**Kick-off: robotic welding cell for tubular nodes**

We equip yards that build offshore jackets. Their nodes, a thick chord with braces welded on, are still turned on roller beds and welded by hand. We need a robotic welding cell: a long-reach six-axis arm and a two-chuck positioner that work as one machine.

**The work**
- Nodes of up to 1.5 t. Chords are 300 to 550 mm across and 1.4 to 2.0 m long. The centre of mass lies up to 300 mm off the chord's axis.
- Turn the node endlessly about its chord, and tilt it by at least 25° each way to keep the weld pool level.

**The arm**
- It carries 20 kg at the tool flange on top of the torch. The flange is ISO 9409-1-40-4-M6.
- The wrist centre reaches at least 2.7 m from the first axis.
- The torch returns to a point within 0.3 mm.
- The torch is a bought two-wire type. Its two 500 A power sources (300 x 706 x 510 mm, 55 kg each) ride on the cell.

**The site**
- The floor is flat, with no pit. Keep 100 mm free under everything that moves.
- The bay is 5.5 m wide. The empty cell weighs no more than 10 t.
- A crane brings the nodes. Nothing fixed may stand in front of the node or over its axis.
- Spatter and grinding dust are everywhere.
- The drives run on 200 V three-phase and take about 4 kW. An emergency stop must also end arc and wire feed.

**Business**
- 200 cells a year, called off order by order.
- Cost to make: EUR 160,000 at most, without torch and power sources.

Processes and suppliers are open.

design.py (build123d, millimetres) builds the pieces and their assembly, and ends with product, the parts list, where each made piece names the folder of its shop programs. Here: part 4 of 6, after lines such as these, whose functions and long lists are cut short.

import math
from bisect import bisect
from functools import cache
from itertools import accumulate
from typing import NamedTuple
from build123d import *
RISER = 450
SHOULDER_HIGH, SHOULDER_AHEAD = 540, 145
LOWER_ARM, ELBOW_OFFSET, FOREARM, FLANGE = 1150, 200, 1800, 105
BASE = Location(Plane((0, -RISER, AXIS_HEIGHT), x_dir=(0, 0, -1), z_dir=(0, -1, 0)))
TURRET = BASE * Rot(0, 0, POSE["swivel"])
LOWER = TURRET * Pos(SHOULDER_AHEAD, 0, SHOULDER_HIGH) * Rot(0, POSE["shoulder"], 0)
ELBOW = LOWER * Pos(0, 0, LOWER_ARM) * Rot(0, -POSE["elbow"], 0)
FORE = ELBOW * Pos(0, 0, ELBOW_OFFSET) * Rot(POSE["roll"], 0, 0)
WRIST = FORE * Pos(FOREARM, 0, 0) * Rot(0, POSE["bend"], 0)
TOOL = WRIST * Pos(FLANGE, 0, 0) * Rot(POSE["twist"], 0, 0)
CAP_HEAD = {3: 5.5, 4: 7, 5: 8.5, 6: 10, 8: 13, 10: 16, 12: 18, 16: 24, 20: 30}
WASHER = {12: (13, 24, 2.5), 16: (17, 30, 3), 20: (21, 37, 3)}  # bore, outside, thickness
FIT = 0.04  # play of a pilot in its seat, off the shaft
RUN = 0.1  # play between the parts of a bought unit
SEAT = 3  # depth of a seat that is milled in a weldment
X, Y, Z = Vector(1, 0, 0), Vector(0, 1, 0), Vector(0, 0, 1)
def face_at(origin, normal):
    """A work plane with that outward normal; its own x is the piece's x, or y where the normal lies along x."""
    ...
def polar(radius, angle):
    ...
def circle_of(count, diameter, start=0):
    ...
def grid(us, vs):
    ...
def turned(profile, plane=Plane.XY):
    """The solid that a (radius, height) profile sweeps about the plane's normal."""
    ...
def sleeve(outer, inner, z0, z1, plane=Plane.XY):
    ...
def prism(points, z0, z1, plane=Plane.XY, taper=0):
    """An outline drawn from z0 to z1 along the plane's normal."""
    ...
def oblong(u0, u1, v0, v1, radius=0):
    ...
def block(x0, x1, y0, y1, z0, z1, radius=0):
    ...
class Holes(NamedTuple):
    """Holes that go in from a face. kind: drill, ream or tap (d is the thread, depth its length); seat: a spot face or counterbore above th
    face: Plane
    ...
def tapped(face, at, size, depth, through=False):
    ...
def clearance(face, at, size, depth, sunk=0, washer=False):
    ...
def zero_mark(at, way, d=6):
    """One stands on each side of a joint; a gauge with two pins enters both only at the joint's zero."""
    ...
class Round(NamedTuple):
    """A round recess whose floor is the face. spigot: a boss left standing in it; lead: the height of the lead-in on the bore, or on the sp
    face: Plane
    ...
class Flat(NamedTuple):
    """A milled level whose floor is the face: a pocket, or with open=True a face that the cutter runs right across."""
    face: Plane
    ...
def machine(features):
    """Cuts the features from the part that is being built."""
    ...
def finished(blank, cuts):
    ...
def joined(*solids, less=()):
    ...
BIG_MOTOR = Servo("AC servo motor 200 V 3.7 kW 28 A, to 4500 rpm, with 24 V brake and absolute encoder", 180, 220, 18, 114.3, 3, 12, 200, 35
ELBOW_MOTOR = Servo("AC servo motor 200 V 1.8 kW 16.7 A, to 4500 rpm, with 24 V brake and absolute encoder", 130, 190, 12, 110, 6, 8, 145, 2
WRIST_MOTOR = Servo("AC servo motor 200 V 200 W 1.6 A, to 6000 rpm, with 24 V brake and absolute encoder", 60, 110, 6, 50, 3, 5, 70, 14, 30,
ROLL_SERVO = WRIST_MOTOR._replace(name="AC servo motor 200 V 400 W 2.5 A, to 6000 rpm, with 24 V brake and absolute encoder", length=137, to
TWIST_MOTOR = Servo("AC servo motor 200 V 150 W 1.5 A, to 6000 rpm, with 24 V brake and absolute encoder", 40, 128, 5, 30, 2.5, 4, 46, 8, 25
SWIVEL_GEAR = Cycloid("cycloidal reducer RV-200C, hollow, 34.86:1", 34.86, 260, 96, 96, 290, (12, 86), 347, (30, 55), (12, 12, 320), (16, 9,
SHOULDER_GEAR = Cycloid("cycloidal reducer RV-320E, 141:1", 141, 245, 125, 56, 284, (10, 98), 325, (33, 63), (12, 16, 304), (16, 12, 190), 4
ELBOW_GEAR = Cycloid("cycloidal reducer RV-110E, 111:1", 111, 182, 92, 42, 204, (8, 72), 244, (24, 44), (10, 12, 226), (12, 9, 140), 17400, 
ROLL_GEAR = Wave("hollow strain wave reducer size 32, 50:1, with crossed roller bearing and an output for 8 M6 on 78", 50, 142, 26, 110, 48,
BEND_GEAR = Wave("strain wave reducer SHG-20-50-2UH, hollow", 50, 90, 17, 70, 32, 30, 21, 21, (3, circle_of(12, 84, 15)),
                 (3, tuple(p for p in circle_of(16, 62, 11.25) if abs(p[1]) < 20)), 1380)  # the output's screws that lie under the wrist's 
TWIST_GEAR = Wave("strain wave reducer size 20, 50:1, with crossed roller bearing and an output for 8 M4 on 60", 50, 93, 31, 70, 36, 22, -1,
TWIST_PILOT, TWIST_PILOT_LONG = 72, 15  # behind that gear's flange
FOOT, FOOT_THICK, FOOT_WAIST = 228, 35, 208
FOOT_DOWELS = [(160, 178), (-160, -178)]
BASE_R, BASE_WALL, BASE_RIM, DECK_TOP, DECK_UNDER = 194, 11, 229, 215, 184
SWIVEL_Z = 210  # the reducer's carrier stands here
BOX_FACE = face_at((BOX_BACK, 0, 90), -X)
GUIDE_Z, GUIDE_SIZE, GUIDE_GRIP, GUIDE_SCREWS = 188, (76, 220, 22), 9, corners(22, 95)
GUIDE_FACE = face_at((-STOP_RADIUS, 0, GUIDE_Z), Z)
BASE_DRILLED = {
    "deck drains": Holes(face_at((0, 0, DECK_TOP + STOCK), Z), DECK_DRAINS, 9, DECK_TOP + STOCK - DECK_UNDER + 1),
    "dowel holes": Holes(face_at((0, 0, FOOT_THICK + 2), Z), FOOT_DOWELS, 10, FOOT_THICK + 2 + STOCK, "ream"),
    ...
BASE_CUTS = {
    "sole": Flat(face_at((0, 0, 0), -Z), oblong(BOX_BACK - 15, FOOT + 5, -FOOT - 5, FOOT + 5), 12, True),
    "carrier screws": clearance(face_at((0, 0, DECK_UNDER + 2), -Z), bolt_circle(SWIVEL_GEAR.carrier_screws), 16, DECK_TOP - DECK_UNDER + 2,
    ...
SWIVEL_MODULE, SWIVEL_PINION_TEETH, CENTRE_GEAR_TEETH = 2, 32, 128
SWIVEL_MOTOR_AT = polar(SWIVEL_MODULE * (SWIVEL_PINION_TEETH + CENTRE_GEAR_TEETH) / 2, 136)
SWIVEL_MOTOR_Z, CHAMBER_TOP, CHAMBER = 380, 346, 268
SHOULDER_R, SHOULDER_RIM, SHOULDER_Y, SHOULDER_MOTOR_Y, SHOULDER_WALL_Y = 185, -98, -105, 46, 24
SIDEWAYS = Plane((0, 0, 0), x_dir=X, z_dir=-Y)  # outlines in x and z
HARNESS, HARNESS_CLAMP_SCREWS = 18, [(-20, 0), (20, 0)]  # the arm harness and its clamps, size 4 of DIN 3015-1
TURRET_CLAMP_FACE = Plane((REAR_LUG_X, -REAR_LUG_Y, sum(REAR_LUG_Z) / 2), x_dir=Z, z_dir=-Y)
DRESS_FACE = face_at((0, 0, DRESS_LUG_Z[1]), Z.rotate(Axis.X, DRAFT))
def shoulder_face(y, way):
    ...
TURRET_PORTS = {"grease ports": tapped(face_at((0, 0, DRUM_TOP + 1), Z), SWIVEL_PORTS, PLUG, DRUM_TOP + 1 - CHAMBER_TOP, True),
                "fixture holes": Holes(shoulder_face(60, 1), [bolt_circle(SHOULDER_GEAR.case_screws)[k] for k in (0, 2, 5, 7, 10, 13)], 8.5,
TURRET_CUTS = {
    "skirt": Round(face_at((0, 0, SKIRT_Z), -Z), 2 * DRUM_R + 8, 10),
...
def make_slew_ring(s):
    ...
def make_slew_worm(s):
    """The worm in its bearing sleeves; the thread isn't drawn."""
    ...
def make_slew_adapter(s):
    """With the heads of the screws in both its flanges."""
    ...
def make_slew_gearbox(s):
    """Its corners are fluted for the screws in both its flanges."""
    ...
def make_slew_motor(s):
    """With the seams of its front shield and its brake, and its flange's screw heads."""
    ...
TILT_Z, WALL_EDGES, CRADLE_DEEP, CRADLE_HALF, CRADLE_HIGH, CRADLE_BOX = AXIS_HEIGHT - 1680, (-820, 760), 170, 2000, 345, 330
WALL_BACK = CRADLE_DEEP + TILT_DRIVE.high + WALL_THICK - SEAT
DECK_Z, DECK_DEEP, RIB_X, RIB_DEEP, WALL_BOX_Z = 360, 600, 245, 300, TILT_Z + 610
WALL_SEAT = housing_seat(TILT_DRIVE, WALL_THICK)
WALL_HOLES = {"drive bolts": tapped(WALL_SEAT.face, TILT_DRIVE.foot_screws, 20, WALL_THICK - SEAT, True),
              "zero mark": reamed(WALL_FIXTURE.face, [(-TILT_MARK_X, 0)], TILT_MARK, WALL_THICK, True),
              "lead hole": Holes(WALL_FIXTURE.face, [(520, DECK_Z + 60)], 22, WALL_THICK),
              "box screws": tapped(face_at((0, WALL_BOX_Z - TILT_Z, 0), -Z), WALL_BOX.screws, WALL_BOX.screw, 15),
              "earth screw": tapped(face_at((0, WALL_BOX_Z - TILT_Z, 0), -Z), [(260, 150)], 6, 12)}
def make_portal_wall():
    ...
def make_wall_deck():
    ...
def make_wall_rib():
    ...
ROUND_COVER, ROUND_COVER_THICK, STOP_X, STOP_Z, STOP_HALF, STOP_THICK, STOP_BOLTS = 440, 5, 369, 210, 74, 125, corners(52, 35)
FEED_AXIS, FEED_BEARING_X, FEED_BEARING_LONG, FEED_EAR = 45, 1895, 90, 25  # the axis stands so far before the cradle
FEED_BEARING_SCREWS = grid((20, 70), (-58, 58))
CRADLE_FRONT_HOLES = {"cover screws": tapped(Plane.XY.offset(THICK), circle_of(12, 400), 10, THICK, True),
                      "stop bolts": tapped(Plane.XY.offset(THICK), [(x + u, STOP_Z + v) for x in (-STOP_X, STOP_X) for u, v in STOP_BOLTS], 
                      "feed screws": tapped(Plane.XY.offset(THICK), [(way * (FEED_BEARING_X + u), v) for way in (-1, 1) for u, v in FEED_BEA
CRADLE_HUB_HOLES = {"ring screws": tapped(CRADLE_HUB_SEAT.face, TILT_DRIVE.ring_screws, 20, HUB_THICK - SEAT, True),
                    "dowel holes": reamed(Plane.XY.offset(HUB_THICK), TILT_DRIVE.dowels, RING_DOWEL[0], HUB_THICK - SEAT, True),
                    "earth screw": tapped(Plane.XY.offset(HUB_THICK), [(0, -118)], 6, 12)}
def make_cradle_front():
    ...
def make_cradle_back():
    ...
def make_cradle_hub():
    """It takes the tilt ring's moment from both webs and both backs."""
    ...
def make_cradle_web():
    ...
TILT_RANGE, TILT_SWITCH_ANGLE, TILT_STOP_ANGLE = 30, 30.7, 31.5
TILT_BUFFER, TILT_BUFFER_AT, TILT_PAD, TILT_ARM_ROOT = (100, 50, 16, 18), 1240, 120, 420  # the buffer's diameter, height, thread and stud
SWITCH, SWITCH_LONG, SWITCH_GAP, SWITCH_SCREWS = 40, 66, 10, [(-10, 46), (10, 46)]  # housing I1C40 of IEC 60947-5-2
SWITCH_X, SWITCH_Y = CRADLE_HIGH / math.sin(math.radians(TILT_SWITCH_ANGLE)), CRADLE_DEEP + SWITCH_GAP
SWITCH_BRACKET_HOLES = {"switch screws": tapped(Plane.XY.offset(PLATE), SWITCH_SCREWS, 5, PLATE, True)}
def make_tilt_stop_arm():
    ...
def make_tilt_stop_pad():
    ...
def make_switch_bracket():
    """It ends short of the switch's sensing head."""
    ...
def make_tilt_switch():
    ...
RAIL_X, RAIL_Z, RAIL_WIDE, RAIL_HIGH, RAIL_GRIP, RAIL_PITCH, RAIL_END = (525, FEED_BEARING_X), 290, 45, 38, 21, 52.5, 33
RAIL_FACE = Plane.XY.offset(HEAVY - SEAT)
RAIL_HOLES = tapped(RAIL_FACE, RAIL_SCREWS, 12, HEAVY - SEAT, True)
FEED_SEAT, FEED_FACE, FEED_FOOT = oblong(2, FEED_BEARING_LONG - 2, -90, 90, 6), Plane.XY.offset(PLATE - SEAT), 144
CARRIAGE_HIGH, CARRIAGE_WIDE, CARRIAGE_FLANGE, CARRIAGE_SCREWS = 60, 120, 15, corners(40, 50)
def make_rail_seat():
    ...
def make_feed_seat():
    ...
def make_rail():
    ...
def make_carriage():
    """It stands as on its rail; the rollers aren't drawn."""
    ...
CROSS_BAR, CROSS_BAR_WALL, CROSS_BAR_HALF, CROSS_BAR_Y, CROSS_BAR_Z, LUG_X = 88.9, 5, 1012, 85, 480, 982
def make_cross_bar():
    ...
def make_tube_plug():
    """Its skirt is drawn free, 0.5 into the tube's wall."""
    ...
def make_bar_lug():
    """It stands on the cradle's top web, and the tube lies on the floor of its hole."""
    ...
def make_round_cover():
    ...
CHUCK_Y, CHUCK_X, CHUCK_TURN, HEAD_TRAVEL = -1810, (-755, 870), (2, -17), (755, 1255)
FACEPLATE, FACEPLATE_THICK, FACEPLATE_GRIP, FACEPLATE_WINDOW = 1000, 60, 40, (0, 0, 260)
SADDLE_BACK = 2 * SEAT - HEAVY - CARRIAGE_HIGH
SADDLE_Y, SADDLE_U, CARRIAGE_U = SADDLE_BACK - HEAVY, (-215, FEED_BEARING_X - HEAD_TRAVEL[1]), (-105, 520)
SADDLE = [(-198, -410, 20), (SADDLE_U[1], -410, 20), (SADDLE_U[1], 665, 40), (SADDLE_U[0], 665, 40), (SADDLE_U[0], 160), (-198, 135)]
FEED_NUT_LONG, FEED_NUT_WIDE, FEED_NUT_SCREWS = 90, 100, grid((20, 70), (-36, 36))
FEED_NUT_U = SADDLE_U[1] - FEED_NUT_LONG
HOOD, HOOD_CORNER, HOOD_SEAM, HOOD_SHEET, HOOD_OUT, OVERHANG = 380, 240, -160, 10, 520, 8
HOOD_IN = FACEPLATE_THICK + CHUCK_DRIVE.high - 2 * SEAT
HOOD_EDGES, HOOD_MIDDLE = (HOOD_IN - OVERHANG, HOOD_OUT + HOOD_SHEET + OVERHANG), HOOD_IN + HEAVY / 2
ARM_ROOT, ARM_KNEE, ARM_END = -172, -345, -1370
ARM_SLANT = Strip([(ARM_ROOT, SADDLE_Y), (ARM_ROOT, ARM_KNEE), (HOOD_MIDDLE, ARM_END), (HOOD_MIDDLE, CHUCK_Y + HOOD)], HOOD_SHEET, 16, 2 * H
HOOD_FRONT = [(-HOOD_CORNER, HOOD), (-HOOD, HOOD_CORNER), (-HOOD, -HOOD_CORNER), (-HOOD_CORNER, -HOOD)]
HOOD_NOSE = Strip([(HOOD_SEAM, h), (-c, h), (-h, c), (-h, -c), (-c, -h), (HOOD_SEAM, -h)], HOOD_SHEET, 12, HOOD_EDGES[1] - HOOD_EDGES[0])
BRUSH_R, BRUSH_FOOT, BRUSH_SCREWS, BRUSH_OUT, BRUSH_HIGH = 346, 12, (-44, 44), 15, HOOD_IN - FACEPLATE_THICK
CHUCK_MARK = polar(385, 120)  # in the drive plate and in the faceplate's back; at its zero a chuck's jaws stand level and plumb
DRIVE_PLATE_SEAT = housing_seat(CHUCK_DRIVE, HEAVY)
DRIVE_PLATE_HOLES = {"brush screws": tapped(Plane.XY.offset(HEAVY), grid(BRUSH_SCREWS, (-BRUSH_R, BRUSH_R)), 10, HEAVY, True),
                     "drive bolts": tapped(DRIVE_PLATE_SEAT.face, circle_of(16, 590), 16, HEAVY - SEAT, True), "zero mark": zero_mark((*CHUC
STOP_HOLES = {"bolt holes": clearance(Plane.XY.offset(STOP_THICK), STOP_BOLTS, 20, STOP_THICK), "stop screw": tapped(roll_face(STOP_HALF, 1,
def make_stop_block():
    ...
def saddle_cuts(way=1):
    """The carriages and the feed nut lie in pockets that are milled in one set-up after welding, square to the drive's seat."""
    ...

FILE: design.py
@cache
def make_saddle():
    return flat_plate(HEAVY, SADDLE, [], saddle_cuts().values())


def make_left_saddle():
    with BuildPart() as part:
        add(make_saddle())
        mirror(about=Plane.YZ, mode=Mode.REPLACE)
    return part.part


@cache
def make_arm_deck():
    """The top and the floor of a head's box, from the saddle to the nose."""
    (inner, outer), root, nose = HOOD_EDGES, ARM_ROOT - HOOD_SHEET / 2 - OVERHANG, CHUCK_Y + HOOD_SEAM
    return flat_plate(HOOD_SHEET, [(root, SADDLE_Y), (root, ARM_KNEE), (inner, ARM_END + 20), (inner, nose), (outer, nose), (outer, SADDLE_Y)])


@cache
def make_arm_slant():
    """The box's inner web, from the saddle to the drive plate's edge."""
    return bent(ARM_SLANT)


def hood_section(back):
    return [(back, -HOOD), (back, HOOD), *((u, v, HOOD_NOSE.radius) for u, v in HOOD_FRONT)]


def drive_plate_blank():
    return flat_plate(HEAVY, hood_section(HOOD), [FACEPLATE_WINDOW])


@cache
def make_drive_plate():
    return finished(drive_plate_blank(), {"drive seat": DRIVE_PLATE_SEAT, **DRIVE_PLATE_HOLES})


@cache
def make_head_side():
    return flat_plate(HOOD_SHEET, hood_section(SADDLE_Y - CHUCK_Y), [(0, 0, 200)])


@cache
def make_hood_nose():
    return bent(HOOD_NOSE)


# Each head's eye stands over its centre of mass with chuck and jaws; the left head's worm and motor lie in front, the right one's behind
LIFTING_U, LIFTING_Y = 160, (-1370, -1325)


@cache
def make_lifting_lug():
    """It bridges the deck from the box's outer side to its inner web."""
    nose, tail = LIFTING_U - 45, HOOD_OUT + HOOD_SHEET
    return flat_plate(THICK, [(nose, 0, 30), (tail, 0), (tail, 15), (HOOD_MIDDLE, 100, 60), (nose, 100, 44)], [(LIFTING_U, 55, 40)])


# A feed unit lies along its z, which begins at the bearing's inner face; its x points to the cradle
FEED_SCREW, FEED_LEAD, FEED_SCREW_LONG, FEED_MOTOR_LONG = 40, 7, 610, 290
FEED_NUT_SOLE, FEED_BEARING_SOLE = FEED_AXIS + SADDLE_BACK - SEAT, FEED_AXIS - PLATE + SEAT


def feed_holes(at, deep):
    return face_at((deep, 0, 0), -X), [(v, -u) for u, v in at]


FEED_NUT_HOLES = tapped(*feed_holes(FEED_NUT_SCREWS, FEED_NUT_SOLE), 12, 24)


@cache
def make_feed_screw():
    """Its thread isn't drawn."""
    r = FEED_SCREW / 2
    return turned([(0, -FEED_SCREW_LONG), (r, -FEED_SCREW_LONG, 2), (r, 0), (15, 0), (15, 30), (r + 6, 30), (r + 6, 50), (15, 50), (15, FEED_BEARING_LONG + 30), (0, FEED_BEARING_LONG + 30)])


@cache
def make_feed_nut():
    with BuildPart() as part:
        add(block(FEED_NUT_SOLE, 33, -FEED_NUT_WIDE / 2, FEED_NUT_WIDE / 2, 0, FEED_NUT_LONG, 4))
        add(sleeve(FEED_SCREW + 2 * RUN, 0, 0, FEED_NUT_LONG), mode=Mode.SUBTRACT)
        machine([FEED_NUT_HOLES])
    return part.part


@cache
def make_feed_bearing():
    with BuildPart() as part:
        add([block(-37, FEED_BEARING_SOLE, -43, 43, 0, FEED_BEARING_LONG), block(FEED_BEARING_SOLE - FEED_EAR, FEED_BEARING_SOLE, -FEED_FOOT / 2, FEED_FOOT / 2, 0, FEED_BEARING_LONG)])
        add([sleeve(30 + RUN, 0, 0, FEED_BEARING_LONG), sleeve(FEED_SCREW + 13, 0, 30 - RUN, 50 + RUN)], mode=Mode.SUBTRACT)
        machine([clearance(*feed_holes(FEED_BEARING_SCREWS, FEED_BEARING_SOLE - FEED_EAR), 12, FEED_EAR)])
    return part.part


FEED_PORT = Port((0, 0, FEED_BEARING_LONG + FEED_MOTOR_LONG), Z, 12)


@cache
def make_feed_motor():
    """With its planetary gearbox."""
    start, end = FEED_BEARING_LONG, FEED_BEARING_LONG + FEED_MOTOR_LONG
    return joined(block(-43, 43, -43, 43, start, start + 110, 8), prism(octagon(80), start, end), FEED_PORT.solid(), less=[sleeve(30 + RUN, 0, start, start + 31)])


@cache
def make_brush_foot():
    """It insulates the holder from the head."""
    return flat_plate(BRUSH_FOOT, oblong(-60, 60, -26, 26, 6), screw_windows([(u, 0) for u in BRUSH_SCREWS], 10))


@cache
def make_brush_holder():
    """It leads the welding current from the faceplate's back, past the drive's bearing."""
    return joined(block(-28, 28, -24, 24, BRUSH_FOOT, BRUSH_HIGH - BRUSH_OUT, 4), less=[make_brush()])


@cache
def make_brush():
    return block(-20, 20, -15, 15, BRUSH_HIGH - 60, BRUSH_HIGH)


JAW_BOX, JAW_BOX_HIGH, JAW_GRIP, JAW_WIDE, JAW_LUG, JAW_SLOT, JAW_NOSE = (205, 470), 140, 45, 52, 50, (218, 452), 85
JAW_BOLTS, JAW_SET = grid((235, 440), (-62, 62)), (215, 152, 215, 238, 162, 162, 162, 162)  # JAW_SET: the radius of each jaw's tip
JAW_STEPS = [(118, 170), (78, 208), (38, 234), (0, 260)]  # each riser's place and the height of its foot, then the tip
JAW_SEAT = Plane.XY.offset(FACEPLATE_THICK - SEAT)
FACEPLATE_LIFTING = tapped(Plane.XY.offset(FACEPLATE_THICK), circle_of(4, 560, 45), 10, FACEPLATE_THICK, True)
FACEPLATE_CUTS = {
    **{f"jaw box seat {k + 1}": Flat(JAW_SEAT.rotated((0, 0, 90 * k)), oblong(JAW_BOX[0] - 4, FACEPLATE / 2 + 12, -107, 107, 11), SEAT) for k in range(4)},
    **{f"centring ring {d}": Round(Plane.XY.offset(FACEPLATE_THICK - 1), d + 5, 1, d - 5) for d in (800, 910)},
    "ring screws": clearance(Plane.XY.offset(SEAT + FACEPLATE_GRIP), CHUCK_DRIVE.ring_screws, 16, FACEPLATE_GRIP, FACEPLATE_THICK - SEAT - FACEPLATE_GRIP),
    "jaw box screws": tapped(JAW_SEAT, [polar(math.hypot(u, v), a + math.degrees(math.atan2(v, u))) for a in range(0, 360, 90) for u, v in JAW_BOLTS], 16, 28),
    "ring seat": ring_seat(CHUCK_DRIVE),
    "zero mark": zero_mark((*CHUCK_MARK, 0), -Z),
}


@cache
def make_faceplate():
    return flat_plate(FACEPLATE_THICK, (0, 0, FACEPLATE), [FACEPLATE_WINDOW], [FACEPLATE_LIFTING, *FACEPLATE_CUTS.values()])


def jaw_lug(x0, x1, play):
    half = JAW_WIDE / 2 - 12 + play
    right = [(half + 14, 76 - play), (half + 14, 106 + play), (half, 106 + play), (half, JAW_BOX_HIGH + 1)]
    return prism(right + [(-u, v) for u, v in right[::-1]], x0, x1, Plane.YZ)


@cache
def make_jaw_box():
    """Its screw ends in a square for the key, under the mouth of the jaw's slot."""
    end, middle = roll_face(JAW_BOX[1], 1, 62), sum(JAW_BOX) / 2
    with BuildPart() as part:
        add(prism([(-85, 0), (85, 0), (85, 102), (53, JAW_BOX_HIGH), (-53, JAW_BOX_HIGH), (-85, 102)], *JAW_BOX, Plane.YZ))
        add([jaw_lug(*JAW_SLOT, RUN), jaw_lug(JAW_BOX[1] - 6, JAW_BOX[1], RUN), sleeve(42, 0, -8, 0, end)], mode=Mode.SUBTRACT)
        add([block(u - 19, u + 19, *sorted((math.copysign(44, v), math.copysign(110, v))), JAW_GRIP, JAW_BOX_HIGH, 15) for u, v in JAW_BOLTS], mode=Mode.SUBTRACT)
        add([block(middle - 12, middle + 12, y - 8, y + 8, 0, 12) for y in (-85, 85)], mode=Mode.SUBTRACT)
        add(prism(oblong(-11, 11, -11, 11, 2), -8, 22, end))
        machine([clearance(Plane.XY.offset(JAW_GRIP), JAW_BOLTS, 16, JAW_GRIP)])
    return part.part


@cache
def make_jaw():
    """Three serrated steps; its tip is at x = 0."""
    low, long, tops = JAW_BOX_HIGH + RUN, JAW_NOSE + JAW_LUG, [z for _, z in JAW_STEPS[1:]]
    risers = [(x, foot, top) for (x, foot), top in zip(JAW_STEPS, tops)]
    steps = [(0, low), (long, low), (long, JAW_STEPS[0][1]), *((x, z) for x, *ends in risers for z in ends), JAW_STEPS[-1]]
    with BuildPart() as part:
        add([prism(steps, -JAW_WIDE / 2, JAW_WIDE / 2, SIDEWAYS), jaw_lug(JAW_NOSE, long, 0)])
        add([block(-1, 2, y - 1.5, y + 1.5, low, tops[-1]) for y in range(-18, 19, 9)], mode=Mode.SUBTRACT)
        add([block(x - 1.5, x + 1, -JAW_WIDE, JAW_WIDE, z, z + 2.5) for x, foot, top in risers for z in range(foot + 4, top - 4, 6)], mode=Mode.SUBTRACT)
    return part.part


# ---------------------------------------------------------------- standard parts
HEX_HEAD = {12: (18, 7.5), 16: (24, 10), 20: (30, 12.5)}
BUTTON_HEAD = {3: (5.7, 1.65), 4: (7.6, 2.2), 5: (9.5, 2.75), 6: (10.5, 3.3), 8: (14, 4.4)}
HEX_KEY = {3: 2.5, 4: 3, 5: 4, 6: 5, 8: 6, 10: 8, 12: 10, 16: 14, 20: 17}
NUT = {16: (24, 14.8)}


@cache
def make_screw(standard, size, length):
    r, tip = size / 2, min(0.6, 0.12 * size)
    with BuildPart() as part:
        add(turned([(0, -length), (r - tip, -length), (r, tip - length), (r, 0), (0, 0)]))
        if standard == "ISO4017":
            add(prism(hexagon(HEX_HEAD[size][0]), 0, HEX_HEAD[size][1]))
        elif standard == "ISO4762":
            add(sleeve(CAP_HEAD[size], 0, 0, size))
            add(prism(hexagon(HEX_KEY[size]), 0.45 * size, size), mode=Mode.SUBTRACT)
        elif standard == "ISO7380":
            across, high = BUTTON_HEAD[size]
            add(turned([(0, 0), (across / 2, 0), (across / 2, 0.2 * high), (0.38 * across, 0.7 * high), (0.22 * across, high), (0, high)]))
            add(prism(hexagon(0.6 * size), 0.4 * high, high), mode=Mode.SUBTRACT)
        else:
            add(prism(hexagon(r), -0.45 * size, 0), mode=Mode.SUBTRACT)
    return part.part


@cache
def make_washer(size):
    bore, outside, thick = WASHER[size]
    return sleeve(outside, bore, 0, thick)


@cache
def make_nut(size):
    return joined(prism(hexagon(NUT[size][0]), 0, NUT[size][1]), less=[sleeve(size, 0, 0, NUT[size][1])])


@cache
def make_dowel(d, length):
    return turned([(0, 0), (0.4 * d, 0), (d / 2, 0.1 * d), (d / 2, length - 0.1 * d), (0.4 * d, length), (0, length)])


PIN_LAND, PIN_WAIST, PIN_PRESS = 1 / 6, 0.7, 0.02  # a diamond pin's lands and its width across the relief, in diameters, and its shank's interference


@cache
def make_diamond_pin(d, length):
    """Its round half is pressed in. The other is relieved to two lands on y: it clocks a part, and lets its hole lie 0.1 off along x."""
    shank, r, half, lead = (d + PIN_PRESS) / 2, (d - FIT) / 2, length / 2, 0.1 * d
    land, waist = PIN_LAND * d / 2, PIN_WAIST * d / 2
    tip = math.sqrt(r * r - land * land) * waist / (waist - land)
    with BuildPart() as part:
        add(turned([(0, 0), (shank - lead, 0), (shank, lead), (shank, half), (r, half), (r, length - lead), (r - lead, length), (0, length)]))
        add(block(-d, d, -d, d, half, length) - prism([(waist, 0), (0, tip), (-waist, 0), (0, -tip)], half, length), mode=Mode.SUBTRACT)
    return part.part


# ---------------------------------------------------------------- where the pieces lie
def frame(origin, x, z):
    return Location(Plane(origin, x_dir=x, z_dir=z))


def up(z):
    return Pos(0, 0, z)


def front_at(x, y, z):
    """For a plate that faces the front, with its back at y."""
    return frame((x, y, z), X, -Y)


def side_at(x, y, z):
    """For a plate that stands fore and aft, from x on to the right."""
    return frame((x, y, z), Y, X)


def both_sides(origin, x, z, thick, centres=(0, 0)):
    """A plate on the right, and the same plate turned over on the left."""
    o, flip = Vector(origin), lambda v: Vector(-v.X, v.Y, v.Z)
    return [frame(flip(o + z * thick) + X * centres[0], flip(x), -flip(z)), frame(o + X * centres[1], x, z)]


def on_heads(origin, x, z, thick):
    return both_sides(origin, x, z, thick, CHUCK_X)


def meshing(angle, teeth):
    """Turns a pinion until a gap points that way."""
    return Rot(0, 0, (angle + 180 / teeth) % (360 / teeth))


def motor_bearings(at, m):
    _, room, rear, *_ = motor_stations(m)
    return [at * up(room), at * up(rear) * Rot(180, 0, 0)]


def cycloid_wheels(at, g):
    _, low, high, _ = cycloid_stations(g)
    return [at * up(low + 0.5), at * up((low + high) / 2 + 0.5) * Rot(0, 0, 120)]


def cycloid_bearings(at, g):
    seal, _, high, _ = cycloid_stations(g)
    return [at * up(seal), at * up(high)]


SWIVEL_BEARING_ANGLE = math.degrees(math.atan2(*SWIVEL_MOTOR_AT[::-1]))
SWIVEL_CARRIER, SWIVEL_CASE = BASE * up(SWIVEL_Z), TURRET * up(SWIVEL_Z)
SWIVEL_INPUT = TURRET * up(CENTRE_GEAR_Z) * Rot(0, 0, SWIVEL_BEARING_ANGLE)
SWIVEL_MOTOR = TURRET * frame((*SWIVEL_MOTOR_AT, SWIVEL_MOTOR_Z), -X - Y, -Z)
SWIVEL_ROTOR = SWIVEL_MOTOR * meshing(45 - SWIVEL_BEARING_ANGLE, SWIVEL_PINION_TEETH)
SHOULDER_CASE, SHOULDER_CARRIER = TURRET * shoulder_face(SHOULDER_Y, 1).location, LOWER * arm_face(SHOULDER_Y, 0, 1).location
SHOULDER_MOTOR = TURRET * frame((SHOULDER_AHEAD, SHOULDER_MOTOR_Y, SHOULDER_HIGH), -X, -Y)
ELBOW_CASE, ELBOW_CARRIER = ELBOW * elbow_face(ELBOW_Y, 1).location, LOWER * arm_face(ELBOW_Y, LOWER_ARM, 1).location
ELBOW_DRIVE = ELBOW * frame((0, ELBOW_MOTOR_Y, 0), Z, -Y)
NOSE = ELBOW * frame((CASING_FRONT, 0, ELBOW_OFFSET), -Z, X)
ROLL_PLATE, ROLL_CASE = NOSE * up(-NOSE_SPIGOT - ROLL_PLATE_THICK), NOSE * up(ROLL_SEAT_Z)
ROLL_ROTOR = ROLL_PLATE * Pos(ROLL_CENTRES, 0) * meshing(180, ROLL_PINION_TEETH)
ROLL_MOTOR = ROLL_PLATE * Pos(ROLL_CENTRES, 0) * Rot(0, 0, 90)
ROLL_OUTPUT = FORE * roll_face(CASING_FRONT + ROLL_SEAT_Z, 1, 0).location
ROLL_HUB = ROLL_OUTPUT * up(ROLL_GEAR.length)
BEND_CASE, BEND_OUTPUT = FORE * fore_face(BEND_SEAT_Y, 1, FOREARM).location, WRIST * fore_face(BEND_SEAT_Y, 1).location
BEND_MOTOR, PRONG = FORE * frame((BEND_MOTOR_X, BEND_MOTOR_Y, 0), -X, -Y), FORE * fore_face(PRONG_OUT, -1).location
TWIST_CASE, TWIST_OUTPUT = WRIST * frame((TWIST_X, 0, 0), -Y, X), TOOL * frame((TWIST_X - FLANGE, 0, 0), -Y, X)
TWIST_DRIVE, FLANGE_AT = TWIST_CASE * up(-ADAPTER_THICK), TWIST_OUTPUT * up(TWIST_GEAR.length)
TWIST_PLUG = TWIST_DRIVE * Rot(0, 0, 180)  # under the wrist's lid
SENSOR_AT = FLANGE_AT * up(FLANGE_THICK)
CONNECTORS, SHOULDER_COVER, CASING_COVER = BASE * BOX_FACE.location, LOWER * arm_face(HUB_OUT, 0, -1).location, ELBOW * roll_face(CASING_BACK, -1).location
DRESS_BRACKET_AT, ENTRIES = TURRET * DRESS_FACE.location, [SHOULDER_COVER * up(SHEET), LOWER * ENTRY_FACE.location]
STOP_PIN_AT = ELBOW * elbow_face(ELBOW_RIM, -1).location * Pos(*ELBOW_STOP)
TURRET_BOX_AT, CASING_BOX_AT, WALL_BOX_AT = TURRET * up(SWIVEL_MOTOR_Z), CASING_COVER * up(CASING_SHEET), frame((0, WALL_BACK, WALL_BOX_Z), X, Y)
CLAMP_PLATE = CASING_BOX_AT * CLAMP_PLATE_FACE.location * up(-CLAMP_PLATE_THICK)
HARNESS_CLAMPS = [TURRET * TURRET_CLAMP_FACE.location, CLAMP_PLATE * CLAMP_PLATE_HOLES["clamp screws"].face.location]
SHELF_AT, GUIDE_AT = Pos(0, COLUMN_BACK, SHELF_Z), BASE * GUIDE_FACE.location
SUPPLY_BOX_AT = SHELF_AT * SHELF_HOLES["supply box bolts"].face.location
GUARD_SPACERS = [PRONG * Pos(u, v) for u, v in BELT_GUARD_SCREWS]
BOARD, BATTERY = CONNECTORS * Pos(*BOARD_AT, -SPACER_HIGH) * Rot(180, 0, 0), CONNECTORS * Pos(*BATTERY_AT) * Rot(180, 0, 0)
SPACERS = [CONNECTORS * Pos(BOARD_AT[0] + u, BOARD_AT[1] + v, -SPACER_HIGH) for u, v in BOARD_SCREWS]
DECK = ELBOW * Pos(BRACKET_KNEE[0], BRACKET_Y, BRACKET_KNEE[1]) * Rot(0, DECK_SLOPE, 0) * up(-(BRACKET_THICK + BAR) / 2)
BARS = [DECK * Pos(-at, 0) for at in BAR_AT]
WIRE_BUFFERS = [DECK * front_at(0, way * (BAR_LONG + WIRE_BUFFER_THICK) / 2, 0) for way in (-1, 1)]
RISER_HEAD, MOUNTING_PLATE = BASE * up(-RISER_FLANGE), BASE * up(-RISER - HEAVY)
COLUMNS, FLOOR_AT, ROOF = (-COLUMN_X, COLUMN_X), up(HEAD_FLOOR), Pos(0, COLUMN_Y, HEAD_TOP - PLATE)
SOURCES = [Pos(x, COLUMN_BACK + SOURCE_Y, SHELF_Z + PLATE) for x in (-SOURCE_X, SOURCE_X)]
LAMP_AT, WALL, CRADLE_FRONT = Pos(0, LAMP_Y, LAMP_Z), front_at(0, WALL_BACK, TILT_Z), front_at(0, THICK, TILT_Z)
TILT = WALL * WALL_SEAT.face.location
CRADLE_HUB = TILT * up(TILT_DRIVE.high - SEAT)
TILT_WORMS = [TILT * frame((x, 0, TILT_DRIVE.worm_z), X * math.copysign(1, -x), Y) for x in TILT_DRIVE.worms]

TILT_PADS = [up(TILT_Z) * Rot(0, way * TILT_STOP_ANGLE, 0) * Pos(way * TILT_BUFFER_AT, CRADLE_DEEP / 2, -CRADLE_BOX - TILT_BUFFER[1] - HEAVY) for way in (-1, 1)]
SWITCH_BRACKET, WALL_GROMMET = Pos(SWITCH_X, SWITCH_Y, TILT_Z - SWITCH / 2 - PLATE), WALL * Pos(*WALL_HOLES["lead hole"].at[0])
STOPS = [front_at(x, 0, TILT_Z + STOP_Z) * Rot(0, 0, 180 * (x < 0)) for x in (-STOP_X, STOP_X)]
SIDES = list(zip(CHUCK_X, (-1, 1)))
RAIL_SEATS = [front_at(0, 0, TILT_Z + z) * Rot(0, 0, angle) for angle in (180, 0) for z in (-RAIL_Z, RAIL_Z)]
SADDLES = [front_at(x, SADDLE_BACK, TILT_Z) for x in CHUCK_X]
CARRIAGES = [front_at(x + way * u, SEAT - HEAVY, TILT_Z + z) for x, way in SIDES for u, z in grid(CARRIAGE_U, (-RAIL_Z, RAIL_Z))]
FEEDS = [frame((way * FEED_BEARING_X, -FEED_AXIS, TILT_Z), Y, X * way) for _, way in SIDES]
FEED_NUTS = [at * up(way * x + FEED_NUT_U - FEED_BEARING_X) for at, (x, way) in zip(FEEDS, SIDES)]
DRIVE_PLATES = [frame((x + way * (HOOD_IN + HEAVY), CHUCK_Y, TILT_Z), Y, X * -way) for x, way in SIDES]
CHUCK_DRIVES = [frame((x + way * (HOOD_IN + SEAT), CHUCK_Y, TILT_Z), Y * way, X * -way) for x, way in SIDES]
CHUCK_WORMS = [at * frame((CHUCK_DRIVE.worms[0], 0, CHUCK_DRIVE.worm_z), -Z, Y) for at in CHUCK_DRIVES]
BRUSHES = [at * Pos(0, -BRUSH_R, SEAT) for at in CHUCK_DRIVES]
CHUCKS = [at * Rot(0, 0, angle) for at, angle in zip(CHUCK_DRIVES, CHUCK_TURN)]
FACEPLATES = [at * up(CHUCK_DRIVE.high - SEAT) for at in CHUCKS]
JAW_BOXES = [at * JAW_SEAT.location * Rot(0, 0, angle) for at in FACEPLATES for angle in range(0, 360, 90)]


class Dowels(NamedTuple):
    """Pins of one size that stand half in each of two parts. Beside a round dowel or a pilot, a second pin is a diamond pin."""
    d: float
    length: float
    places: list
    diamond: bool = False


def diamond_pins(d, length, joint, at, way=Z, datum=(0, 0)):
    """They stand out of the joint's plane that way, with their lands across the line to the pilot or round dowel at datum."""
    return Dowels(d, length, [joint * frame(Vector(p), Vector(p) - Vector(datum), way) * up(-length / 2) for p in at], True)


def dowel_pair(name, d, length, joint, at, way=Z):
    return {f"{name} dowel": Dowels(d, length, [joint * Pos(*at[0], -length / 2)]), f"{name} diamond pin": diamond_pins(d, length, joint, at[1:], way, at[0])}


DOWELS = {
    **dowel_pair("Foot", 10, 40, BASE, FOOT_DOWELS),
    **dowel_pair("Riser", 10, 40, MOUNTING_PLATE * up(HEAVY), FOOT_DOWELS),
    "Cradle dowel": diamond_pins(*RING_DOWEL, TILT * up(TILT_DRIVE.high), TILT_DRIVE.dowels),
    "Shoulder dowel": diamond_pins(*SHOULDER_GEAR.dowel, SHOULDER_CARRIER, [(SHOULDER_GEAR.carrier_screws[2] / 2, 0)], -Z),
    "Elbow dowel": diamond_pins(*ELBOW_GEAR.dowel, ELBOW_CARRIER, [(ELBOW_GEAR.carrier_screws[2] / 2, 0)], -Z),
    **dowel_pair("Roll plate", 5, 16, ROLL_PLATE * up(ROLL_PLATE_THICK), ROLL_PLATE_DOWELS, -Z),
    "Flange dowel": diamond_pins(6, 12, SENSOR_AT, FLANGE_PIN),
    "Mount dowel": diamond_pins(DOWEL, DOWEL_LONG, SENSOR_AT * up(MOUNT_THICK), MOUNT_DOWEL),
    **dowel_pair("Sensor", DOWEL, DOWEL_LONG, SENSOR_AT * up(HOLDER_X), SENSOR_DOWELS),
    **dowel_pair("Block", DOWEL, DOWEL_LONG, TOOL * up(HOLDER_Z[1]), BLOCK_DOWELS),
    **dowel_pair("Torch", DOWEL, DOWEL_LONG, TOOL * up(HOLDER_Z[1]), TORCH_DOWELS, -Z),
    **dowel_pair("Camera", DOWEL, DOWEL_LONG, TOOL * up(HOLDER_Z[1]), CAMERA_DOWELS, -Z),
}


class Screws(NamedTuple):
    """A set of screws: the tapped holes that take them, where the pieces with those holes lie, and how far the heads stand above the holes."""
    standard: str
    length: float
    grip: float
    holes: Holes
    frames: list
    washers: bool = False

    @property
    def washer(self):
        return WASHER[self.holes.d][2] if self.washers else 0

    def places(self, lower=0):
        return [at * self.holes.face.location * Pos(u, v, self.grip + self.washer - lower) for at in self.frames for u, v in self.holes.at]


def cap_screws(length, grip, holes, *frames, washers=False):
    return Screws("ISO4762", length, grip, holes, frames, washers)


def button_screws(length, grip, holes, *frames):
    return Screws("ISO7380", length, grip, holes, frames)


def bolts(length, grip, holes, *frames, washers=True):
    return Screws("ISO4017", length, grip, holes, frames, washers)


def plugs(holes, *frames):
    return Screws("ISO4026", 10, 0, holes, frames)


def set_screw(length, holes, at, shaft_radius):
    return Screws("ISO4026", length, shaft_radius + length - holes.face.origin.dot(holes.face.z_dir), holes, [at])


def from_behind(holes):
    """Through holes, entered from their other end."""
    return holes._replace(face=Plane(holes.face.origin - holes.face.z_dir * holes.depth, x_dir=holes.face.x_dir, z_dir=-holes.face.z_dir), at=[(u, -v) for u, v in holes.at])


def flange_of(g):
    return g.flange_z[1] - g.flange_z[0]


SCREWS = {
    "Cap bolt": bolts(45, THICK, HEAD_FLOOR_HOLES["cap bolts"], FLOOR_AT),
    "Power source screw": cap_screws(25, PLATE, SOURCE_HOLES, *SOURCES),
    "Lamp screw": cap_screws(16, MAST_WALL, LAMP_HOLES, LAMP_AT),
    "Roof junction screw": button_screws(10, EAR, HEAD_ROOF_HOLES["junction screws"], ROOF),
    "Wall earth screw": cap_screws(10, LUG_THICK, WALL_HOLES["earth screw"], WALL),
    "Head earth screw": cap_screws(10, LUG_THICK, MOUNT_HOLES["earth screw"], MOUNTING_PLATE),
    "Base earth screw": cap_screws(10, LUG_THICK, BASE_CUTS["earth screw"], BASE),
    "Cradle earth screw": cap_screws(10, LUG_THICK, CRADLE_HUB_HOLES["earth screw"], CRADLE_HUB),
    "Tilt drive screw": cap_screws(50, SLEW_FLANGE, WALL_HOLES["drive bolts"], WALL),
    "Wall box screw": cap_screws(20, CABINET_GRIP, WALL_HOLES["box screws"], WALL),
    "Supply box bolt": bolts(50, SUPPLY_EAR, SHELF_HOLES["supply box bolts"], SHELF_AT),
    "Cradle screw": cap_screws(100, RING_GRIP, CRADLE_HUB_HOLES["ring screws"], CRADLE_HUB),
    "Tilt switch screw": cap_screws(16, CABINET_GRIP, SWITCH_BRACKET_HOLES["switch screws"], SWITCH_BRACKET),
    "Round cover screw": cap_screws(20, ROUND_COVER_THICK, CRADLE_FRONT_HOLES["cover screws"], CRADLE_FRONT),
    "Stop block bolt": bolts(150, STOP_THICK, CRADLE_FRONT_HOLES["stop bolts"], CRADLE_FRONT),
    "Stop screw": bolts(120, HEAD_TRAVEL[0] + SADDLE_U[0] - STOP_X - STOP_HALF - HEX_HEAD[16][1], STOP_HOLES["stop screw"], *STOPS, washers=False),
    "Rail screw": cap_screws(40, RAIL_GRIP, RAIL_HOLES, *RAIL_SEATS),
    "Carriage screw": cap_screws(30, CARRIAGE_FLANGE, tapped(face_at((0, 0, CARRIAGE_HIGH), -Z), CARRIAGE_SCREWS, 10, 17), *CARRIAGES),
    "Feed bearing screw": cap_screws(50, FEED_EAR + PLATE - SEAT, CRADLE_FRONT_HOLES["feed screws"], CRADLE_FRONT),
    "Feed nut screw": cap_screws(45, HEAVY - SEAT, FEED_NUT_HOLES, *FEED_NUTS),
    "Chuck drive bolt": cap_screws(50, SLEW_FLANGE, tapped(Plane.XY, CHUCK_DRIVE.foot_screws, 16, HEAVY - SEAT), *CHUCK_DRIVES),
    "Brush screw": cap_screws(30, BRUSH_FOOT, tapped(Plane.XY, [(u, 0) for u in BRUSH_SCREWS], 10, HEAVY), *BRUSHES),
    "Faceplate screw": cap_screws(70, FACEPLATE_GRIP, ring_holes(CHUCK_DRIVE), *CHUCKS),
    "Jaw box screw": cap_screws(70, JAW_GRIP, FACEPLATE_CUTS["jaw box screws"], *FACEPLATES),
    "Riser bolt": bolts(65, RISER_FLANGE, MOUNT_HOLES["riser bolts"], MOUNTING_PLATE),
    "Foot bolt": bolts(70, FOOT_THICK, RISER_HEAD_HOLES["foot bolts"], RISER_HEAD),
    "Centre gear screw": cap_screws(20, CENTRE_WEB, CENTRE_HUB_HOLES, SWIVEL_INPUT),
    "Swivel case screw": cap_screws(45, flange_of(SWIVEL_GEAR), TURRET_CUTS["case screws"], TURRET),
    "Swivel carrier screw": cap_screws(45, SWIVEL_Z - DECK_UNDER - 2, carrier_holes(SWIVEL_GEAR), SWIVEL_CARRIER),
    "Swivel pinion screw": set_screw(8, SWIVEL_PINION.holes["set screw"], SWIVEL_ROTOR, (BIG_MOTOR.shaft - FIT) / 2),
    "Swivel motor screw": cap_screws(35, BIG_MOTOR.flange, TURRET_DRILLED["swivel motor screws"], TURRET),
    "Swivel grease plug": plugs(TURRET_PORTS["grease ports"], TURRET * up(-2)),
    "Connector plate screw": button_screws(12, SHEET, BASE_DRILLED["box screws"], BASE),
    "Spacer screw": button_screws(6, SHEET, SPACER_HOLE, *SPACERS),
    "Board screw": button_screws(5, BOARD_THICK, from_behind(SPACER_HOLE), *SPACERS),
    "Battery screw": button_screws(8, SHEET, BATTERY_HOLES, BATTERY),
    "Socket screw": cap_screws(10, SOCKET_FLANGE, CONNECTOR_PLATE_HOLES["socket screws"], CONNECTORS),
    "Stop guide screw": cap_screws(30, GUIDE_GRIP, BASE_CUTS["guide screws"], BASE),
    "Turret box screw": cap_screws(18, CABINET_GRIP, TURRET_CUTS["box screws"], TURRET),
    "Dress bracket screw": cap_screws(22, DRESS_BRACKET_THICK, TURRET_DRILLED["bracket screws"], TURRET),
    "Dress cap screw": cap_screws(40, DRESS_CAP, DRESS_BRACKET_HOLES["cap screws"], DRESS_BRACKET_AT),
    "Entry screw": cap_screws(25, ENTRY_THICK, tapped(Plane.XY, ENTRY_SCREWS, 4, SHEET), *ENTRIES),
    "Clamp plate screw": cap_screws(16, CLAMP_PLATE_THICK, CASING_BOX_HOLES, CASING_BOX_AT),
    "Harness clamp screw": cap_screws(50, 2 * HARNESS_CLAMP[2], tapped(Plane.XY, HARNESS_CLAMP_SCREWS, 6, CLAMP_PLATE_THICK), *HARNESS_CLAMPS),
    "Shoulder case screw": cap_screws(50, flange_of(SHOULDER_GEAR), TURRET_DRILLED["shoulder case screws"], TURRET),
    "Shoulder carrier screw": cap_screws(50, SHOULDER_Y - HUB_FLOOR - 2, carrier_holes(SHOULDER_GEAR), SHOULDER_CARRIER, washers=True),
    "Shoulder input screw": cap_screws(30, INPUT_WEB, shaft_end(BIG_MOTOR), SHOULDER_MOTOR),
    "Shoulder motor screw": cap_screws(35, BIG_MOTOR.flange, TURRET_DRILLED["shoulder motor screws"], TURRET),
    "Shoulder grease plug": plugs(TURRET_DRILLED["shoulder grease ports"], TURRET),
    "Shoulder cover screw": button_screws(12, SHEET, LOWER_ARM_CUTS["cover screws"], LOWER),
    "Hose clamp screw": button_screws(12, HOSE_CLAMP.thick, LOWER_ARM_DRILLED["clamp screws"], LOWER),
    "Elbow case screw": cap_screws(40, flange_of(ELBOW_GEAR), CASING_CUTS["case screws"], ELBOW),
    "Stop pin screw": cap_screws(110, STOP_SEAT + STOP_PIN_LONG, CASING_CUTS["stop screw"], ELBOW),
    "Elbow carrier screw": cap_screws(45, ELBOW_Y - TOP_OUT - 10, carrier_holes(ELBOW_GEAR), ELBOW_CARRIER, washers=True),
    "Elbow input screw": cap_screws(25, INPUT_WEB, shaft_end(ELBOW_MOTOR), ELBOW_DRIVE),
    "Elbow motor screw": cap_screws(25, ELBOW_MOTOR.flange, CASING_CUTS["motor screws"], ELBOW),
    "Elbow grease plug": plugs(CASING_DRILLED["grease ports"], ELBOW),
    "Casing cover screw": button_screws(20, CASING_SHEET, CASING_DRILLED["back screws"], ELBOW),
    "Casing box screw": cap_screws(14, CABINET_GRIP, CASING_COVER_HOLES["box screws"], CASING_COVER),
    "Roll grease plug": plugs(ROLL_PORTS[0], NOSE * Pos(-ROLL_PORTS[0].face.z_dir * 2), NOSE * Rot(0, 0, 180) * Pos(-ROLL_PORTS[0].face.z_dir * 2)),
    "Roll gear screw": set_screw(8, ROLL_WHEEL.holes["set screw"], ROLL_CASE, (ROLL_GEAR.shaft - FIT) / 2 - SHAFT_FLAT),
    "Roll case screw": cap_screws(30, 18, wave_case_holes(ROLL_GEAR), ROLL_CASE),
    "Roll pinion screw": set_screw(6, ROLL_PINION.holes["set screw"], ROLL_ROTOR, (ROLL_SERVO.shaft - FIT) / 2),
    "Roll motor screw": cap_screws(14, ROLL_SERVO.flange, from_behind(ROLL_PLATE_HOLES["motor screws"]), ROLL_PLATE),
    "Roll plate screw": cap_screws(20, ROLL_PLATE_THICK, ROLL_HOUSING_CUTS["plate screws"], NOSE),
    "Roll shaft screw": cap_screws(22, ROLL_WEB, wave_output_holes(ROLL_GEAR), ROLL_OUTPUT),
    "Nose screw": cap_screws(35, NOSE_FLANGE, CASING_CUTS["nose screws"], ELBOW),
    "Forearm screw": cap_screws(35, ROOT_THICK, ROLL_SHAFT_HOLES["forearm screws"], ROLL_HUB),
    "Bend case screw": cap_screws(12, BEND_SEAT_Y - PRONG_OUT, wave_case_holes(BEND_GEAR), BEND_CASE),
    "Bend output screw": cap_screws(12, WRIST_FLOOR - 1 - BEND_OUT_Y, wave_output_holes(BEND_GEAR), BEND_OUTPUT),
    "Bend pulley screw": set_screw(10, BEND_PULLEY_HOLES["set screw"], BEND_CASE, (BEND_GEAR.shaft - FIT) / 2 - SHAFT_FLAT),
    "Motor pulley screw": set_screw(6, MOTOR_PULLEY_HOLES["set screw"], BEND_MOTOR, (WRIST_MOTOR.shaft - FIT) / 2),
    "Bend motor screw": cap_screws(12, WRIST_MOTOR.flange, from_behind(BEND_PLATE_HOLES["motor screws"]), BEND_MOTOR),
    "Bend plate screw": cap_screws(16, BEND_PLATE_THICK, FOREARM_CUTS["plate screws"], FORE),

    "Belt guard screw": button_screws(25, BELT_GUARD_Z + BELT_GUARD_THICK, FOREARM_CUTS["guard screws"], FORE),
    "Belt cover screw": cap_screws(16, COVER_GRIP, FOREARM_CUTS["cover screws"], FORE),
    "Twist adapter screw": cap_screws(12, ADAPTER_THICK - 4.5, wave_case_holes(TWIST_GEAR), TWIST_CASE),
    "Twist motor screw": cap_screws(10, TWIST_MOTOR.flange, TWIST_ADAPTER_HOLES["motor screws"], TWIST_DRIVE),
    "Twist input screw": cap_screws(10, 4, shaft_end(TWIST_MOTOR), TWIST_DRIVE),
    "Twist case screw": cap_screws(25, TWIST_GEAR.case_long - TWIST_PILOT_LONG, WRIST_CUTS["twist screws"], WRIST),
    "Wrist cover screw": cap_screws(10, 4, WRIST_CUTS["lid screws"], WRIST),
    "Flange screw": cap_screws(10, 2.8, wave_output_holes(TWIST_GEAR), TWIST_OUTPUT),
    "Bracket screw": cap_screws(20, BRACKET_THICK, CASING_CUTS["pad screws"], ELBOW),
    "Bar screw": button_screws(20, BRACKET_THICK, BAR_TOP_HOLES, *BARS),
    "Left buffer screw": cap_screws(50, WIRE_BUFFER_THICK, BAR_END_HOLES[0], *BARS),
    "Right buffer screw": cap_screws(50, WIRE_BUFFER_THICK, BAR_END_HOLES[1], *BARS),
    "Sensor mount screw": cap_screws(16, 6, TOOL_FLANGE_HOLES["tool screws"], FLANGE_AT),
    "Collision sensor screw": cap_screws(20, SENSOR_FLANGE, SENSOR_MOUNT_HOLES["sensor screws"], SENSOR_AT),
    "Holder screw": cap_screws(25, HOLDER_GRIP, COLLISION_HOLES, SENSOR_AT * up(MOUNT_THICK) * Rot(0, 0, 180)),
    "Holder plate screw": cap_screws(30, HOLDER_PLATE_THICK, HOLDER_BLOCK_HOLES["plate screws"], TOOL),
    "Torch screw": cap_screws(30, HOLDER_PLATE_THICK + TORCH_DISC_THICK, TORCH_HOLES, TOOL),
    "Seam sensor screw": cap_screws(25, HOLDER_PLATE_THICK, CAMERA_HOLES, TOOL),
}
EARTH_LUGS = [SCREWS[f"{place} earth screw"].places(LUG_THICK)[0] for place in ("Wall", "Head", "Base", "Cradle")]


def screws(name):
    s = SCREWS[name]
    return [at * make_screw(s.standard, s.holes.d, s.length) for at in s.places()]


def washers(name):
    s = SCREWS[name]
    return [at * make_washer(s.holes.d) for at in s.places(s.washer)]


def dowels(name):
    d, length, places, diamond = DOWELS[name]
    return [at * (make_diamond_pin if diamond else make_dowel)(d, length) for at in places]


if __name__ == "__main__":
    assembly = Compound(children=[
        *[Pos(x, COLUMN_Y) * make_column_foot() for x in COLUMNS],  # Column foot
        *[front_at(x, y, HEAVY) * make_column_face() for x, y in grid(COLUMNS, (COLUMN_FRONT + PLATE, COLUMN_BACK))],  # Column face
        *[side_at(x + u, COLUMN_Y, HEAVY) * make_column_side() for x, u in grid(COLUMNS, (-COLUMN_WIDE / 2, COLUMN_WIDE / 2 - PLATE))],  # Column side
        *[Pos(x, COLUMN_Y, HEAD_FLOOR - THICK) * make_column_cap() for x in COLUMNS],  # Column cap
        *[side_at(x - PLATE / 2, COLUMN_FRONT, HEAD_FLOOR - THICK) * make_cap_rib() for x in COLUMNS],  # Cap rib
        WALL * make_portal_wall(),  # Portal wall-1
        *[Pos(0, WALL_BACK, TILT_Z + z) * make_wall_deck() for z in (-DECK_Z - THICK, DECK_Z)],  # Wall deck
        *[at * make_wall_rib() for at in both_sides((RIB_X, WALL_BACK, TILT_Z), Y, X, PLATE)],  # Wall rib
        WALL_BOX_AT * make_wall_box(),  # Wall box-1
        *[at * side_at(-THICK / 2, -CRADLE_DEEP / 2, 0) * make_tilt_stop_arm() for at in TILT_PADS],  # Tilt stop arm
        *[at * make_tilt_stop_pad() for at in TILT_PADS],  # Tilt stop pad
        *[at * up(HEAVY) * make_buffer(*TILT_BUFFER) for at in TILT_PADS],  # Tilt buffer
        SWITCH_BRACKET * make_switch_bracket(),  # Switch bracket-1
        SWITCH_BRACKET * up(PLATE) * make_tilt_switch(),  # Tilt switch-1
        WALL_GROMMET * make_wall_grommet(),  # Wall grommet-1
        SHELF_AT * make_shelf(),  # Shelf-1
        SUPPLY_BOX_AT * make_supply_box(),  # Supply box-1
        *[at * make_shelf_bracket() for at in both_sides((SHELF_BRACKET_X, COLUMN_BACK, SHELF_Z), Y, X, PLATE)],  # Shelf bracket
        *[at * make_power_source() for at in SOURCES],  # Power source
        FLOOR_AT * make_head_floor(),  # Head floor-1
        *[front_at(0, y, HEAD_Z) * make_head_wall() for y in (COLUMN_FRONT + PLATE, COLUMN_BACK)],  # Head wall
        *[at * make_head_end() for at in both_sides((HEAD_HALF - PLATE, COLUMN_Y, HEAD_Z), Y, X, PLATE)],  # Head end
        *[at * make_head_gusset() for y in (COLUMN_FRONT + 2 * PLATE, COLUMN_BACK - PLATE) for at in both_sides((HEAD_HALF, y, HEAD_Z), X, -Y, PLATE)],  # Head gusset
        *[at * make_head_cheek() for at in both_sides((MOUNT_HALF - THICK, 0, HEAD_Z), Y, X, THICK)],  # Head cheek
        ROOF * make_head_roof(),  # Head roof-1
        MOUNTING_PLATE * make_mounting_plate(),  # Mounting plate-1
        *[front_at(x, COLUMN_FRONT, HEAD_Z + HEAD_HIGH / 2) * make_name_plate() for x in (-NAME_PLATE_X, NAME_PLATE_X)],  # Name plate
        Pos(0, MAST_Y, HEAD_TOP) * make_mast(),  # Mast-1
        Pos(0, MAST_Y, BRACE_TOP) * make_mast_collar(),  # Mast collar-1
        *[Pos(0, MAST_Y, HEAD_TOP) * Rot(0, 0, angle) * Pos(BRACE_FOOT, 0) * Rot(0, -BRACE_LEAN, 0) * make_mast_brace() for angle in (180, 0)],  # Mast brace
        frame((0, BOOM_TIP, BOOM_Z + MAST / 2), -X, Y) * make_boom(),  # Boom-1
        LAMP_AT * make_lamp_housing(),  # Lamp housing-1
        LAMP_AT * make_lamp_lens(),  # Lamp lens-1
        TILT * make_slew_housing(TILT_DRIVE),  # Tilt drive housing-1
        TILT * make_slew_ring(TILT_DRIVE),  # Tilt drive ring-1
        *[at * make_slew_worm(TILT_DRIVE) for at in TILT_WORMS],  # Tilt drive worm
        *[at * make_slew_gearbox(TILT_DRIVE) for at in TILT_WORMS],  # Tilt drive gearbox
        *[at * make_slew_motor(TILT_DRIVE) for at in TILT_WORMS],  # Tilt drive motor
        CRADLE_FRONT * make_cradle_front(),  # Cradle front-1
        *[front_at(0, CRADLE_DEEP, TILT_Z) * Rot(0, 0, angle) * make_cradle_back() for angle in (180, 0)],  # Cradle back
        CRADLE_HUB * make_cradle_hub(),  # Cradle hub-1
        *dowels("Cradle dowel"),  # Cradle dowel
        *[Pos(0, THICK, TILT_Z + z) * make_cradle_web() for z in (-CRADLE_BOX, CRADLE_BOX - THICK)],  # Cradle web
        *[at * make_rail_seat() for at in RAIL_SEATS],  # Rail seat
        *[front_at(0, 0, TILT_Z) * Rot(0, 0, angle) * Pos(FEED_BEARING_X, 0) * make_feed_seat() for angle in (180, 0)],  # Feed seat
        *[at * RAIL_FACE.location * make_rail() for at in RAIL_SEATS],  # Rail
        *[at * make_carriage() for at in CARRIAGES],  # Carriage
        *[at * make_feed_screw() for at in FEEDS],  # Feed screw
        *[at * make_feed_nut() for at in FEED_NUTS],  # Feed nut
        *[at * make_feed_bearing() for at in FEEDS],  # Feed bearing
        *[at * make_feed_motor() for at in FEEDS],  # Feed motor
        *[at * make_bar_lug() for at in both_sides((LUG_X, CROSS_BAR_Y, TILT_Z + CROSS_BAR_Z), Y, X, PLATE)],  # Bar lug
        side_at(0, CROSS_BAR_Y, TILT_Z + CROSS_BAR_Z) * make_cross_bar(),  # Cross bar-1
        *[frame((way * CROSS_BAR_HALF, CROSS_BAR_Y, TILT_Z + CROSS_BAR_Z), Y, X * way) * make_tube_plug() for way in (-1, 1)],  # Tube plug
        CRADLE_FRONT * up(THICK) * make_round_cover(),  # Round cover-1
        *[at * make_stop_block() for at in STOPS],  # Stop block
        *[at * STOP_HOLES["stop screw"].face.location * make_nut(16) for at in STOPS],  # Stop nut
        SADDLES[0] * make_left_saddle(),  # Left saddle-1
        SADDLES[1] * make_saddle(),  # Saddle-1
        *[at * make_drive_plate() for at in DRIVE_PLATES],  # Drive plate
        *[at * make_arm_deck() for z in (-HOOD - HOOD_SHEET, HOOD) for at in on_heads((0, 0, TILT_Z + z), X, Z, HOOD_SHEET)],  # Arm deck
        *[at * make_arm_slant() for at in on_heads((0, 0, TILT_Z), X, Z, 0)],  # Arm slant
        *[at * make_head_side() for at in on_heads((HOOD_OUT, CHUCK_Y, TILT_Z), Y, X, HOOD_SHEET)],  # Head side
        *[at * make_hood_nose() for at in on_heads((sum(HOOD_EDGES) / 2, CHUCK_Y, TILT_Z), Y, X, 0)],  # Hood nose
        *[on_heads((0, y + THICK / 2, TILT_Z + HOOD + HOOD_SHEET), X, -Y, THICK)[k] * make_lifting_lug() for k, y in enumerate(LIFTING_Y)],  # Lifting lug
        *[at * make_slew_housing(CHUCK_DRIVE) for at in CHUCK_DRIVES],  # Chuck drive housing
        *[at * make_slew_ring(CHUCK_DRIVE) for at in CHUCKS],  # Chuck drive ring
        *[at * make_slew_worm(CHUCK_DRIVE) for at in CHUCK_WORMS],  # Chuck drive worm
        *[at * make_slew_adapter(CHUCK_DRIVE) for at in CHUCK_WORMS],  # Chuck drive adapter
        *[at * make_slew_gearbox(CHUCK_DRIVE) for at in CHUCK_WORMS],  # Chuck drive gearbox
        *[at * make_slew_motor(CHUCK_DRIVE) for at in CHUCK_WORMS],  # Chuck drive motor
        *[at * make_brush_foot() for at in BRUSHES],  # Brush foot
        *[at * make_brush_holder() for at in BRUSHES],  # Brush holder
        *[at * make_brush() for at in BRUSHES],  # Brush
        *[at * make_faceplate() for at in FACEPLATES],  # Faceplate
        *[at * make_jaw_box() for at in JAW_BOXES],  # Jaw box
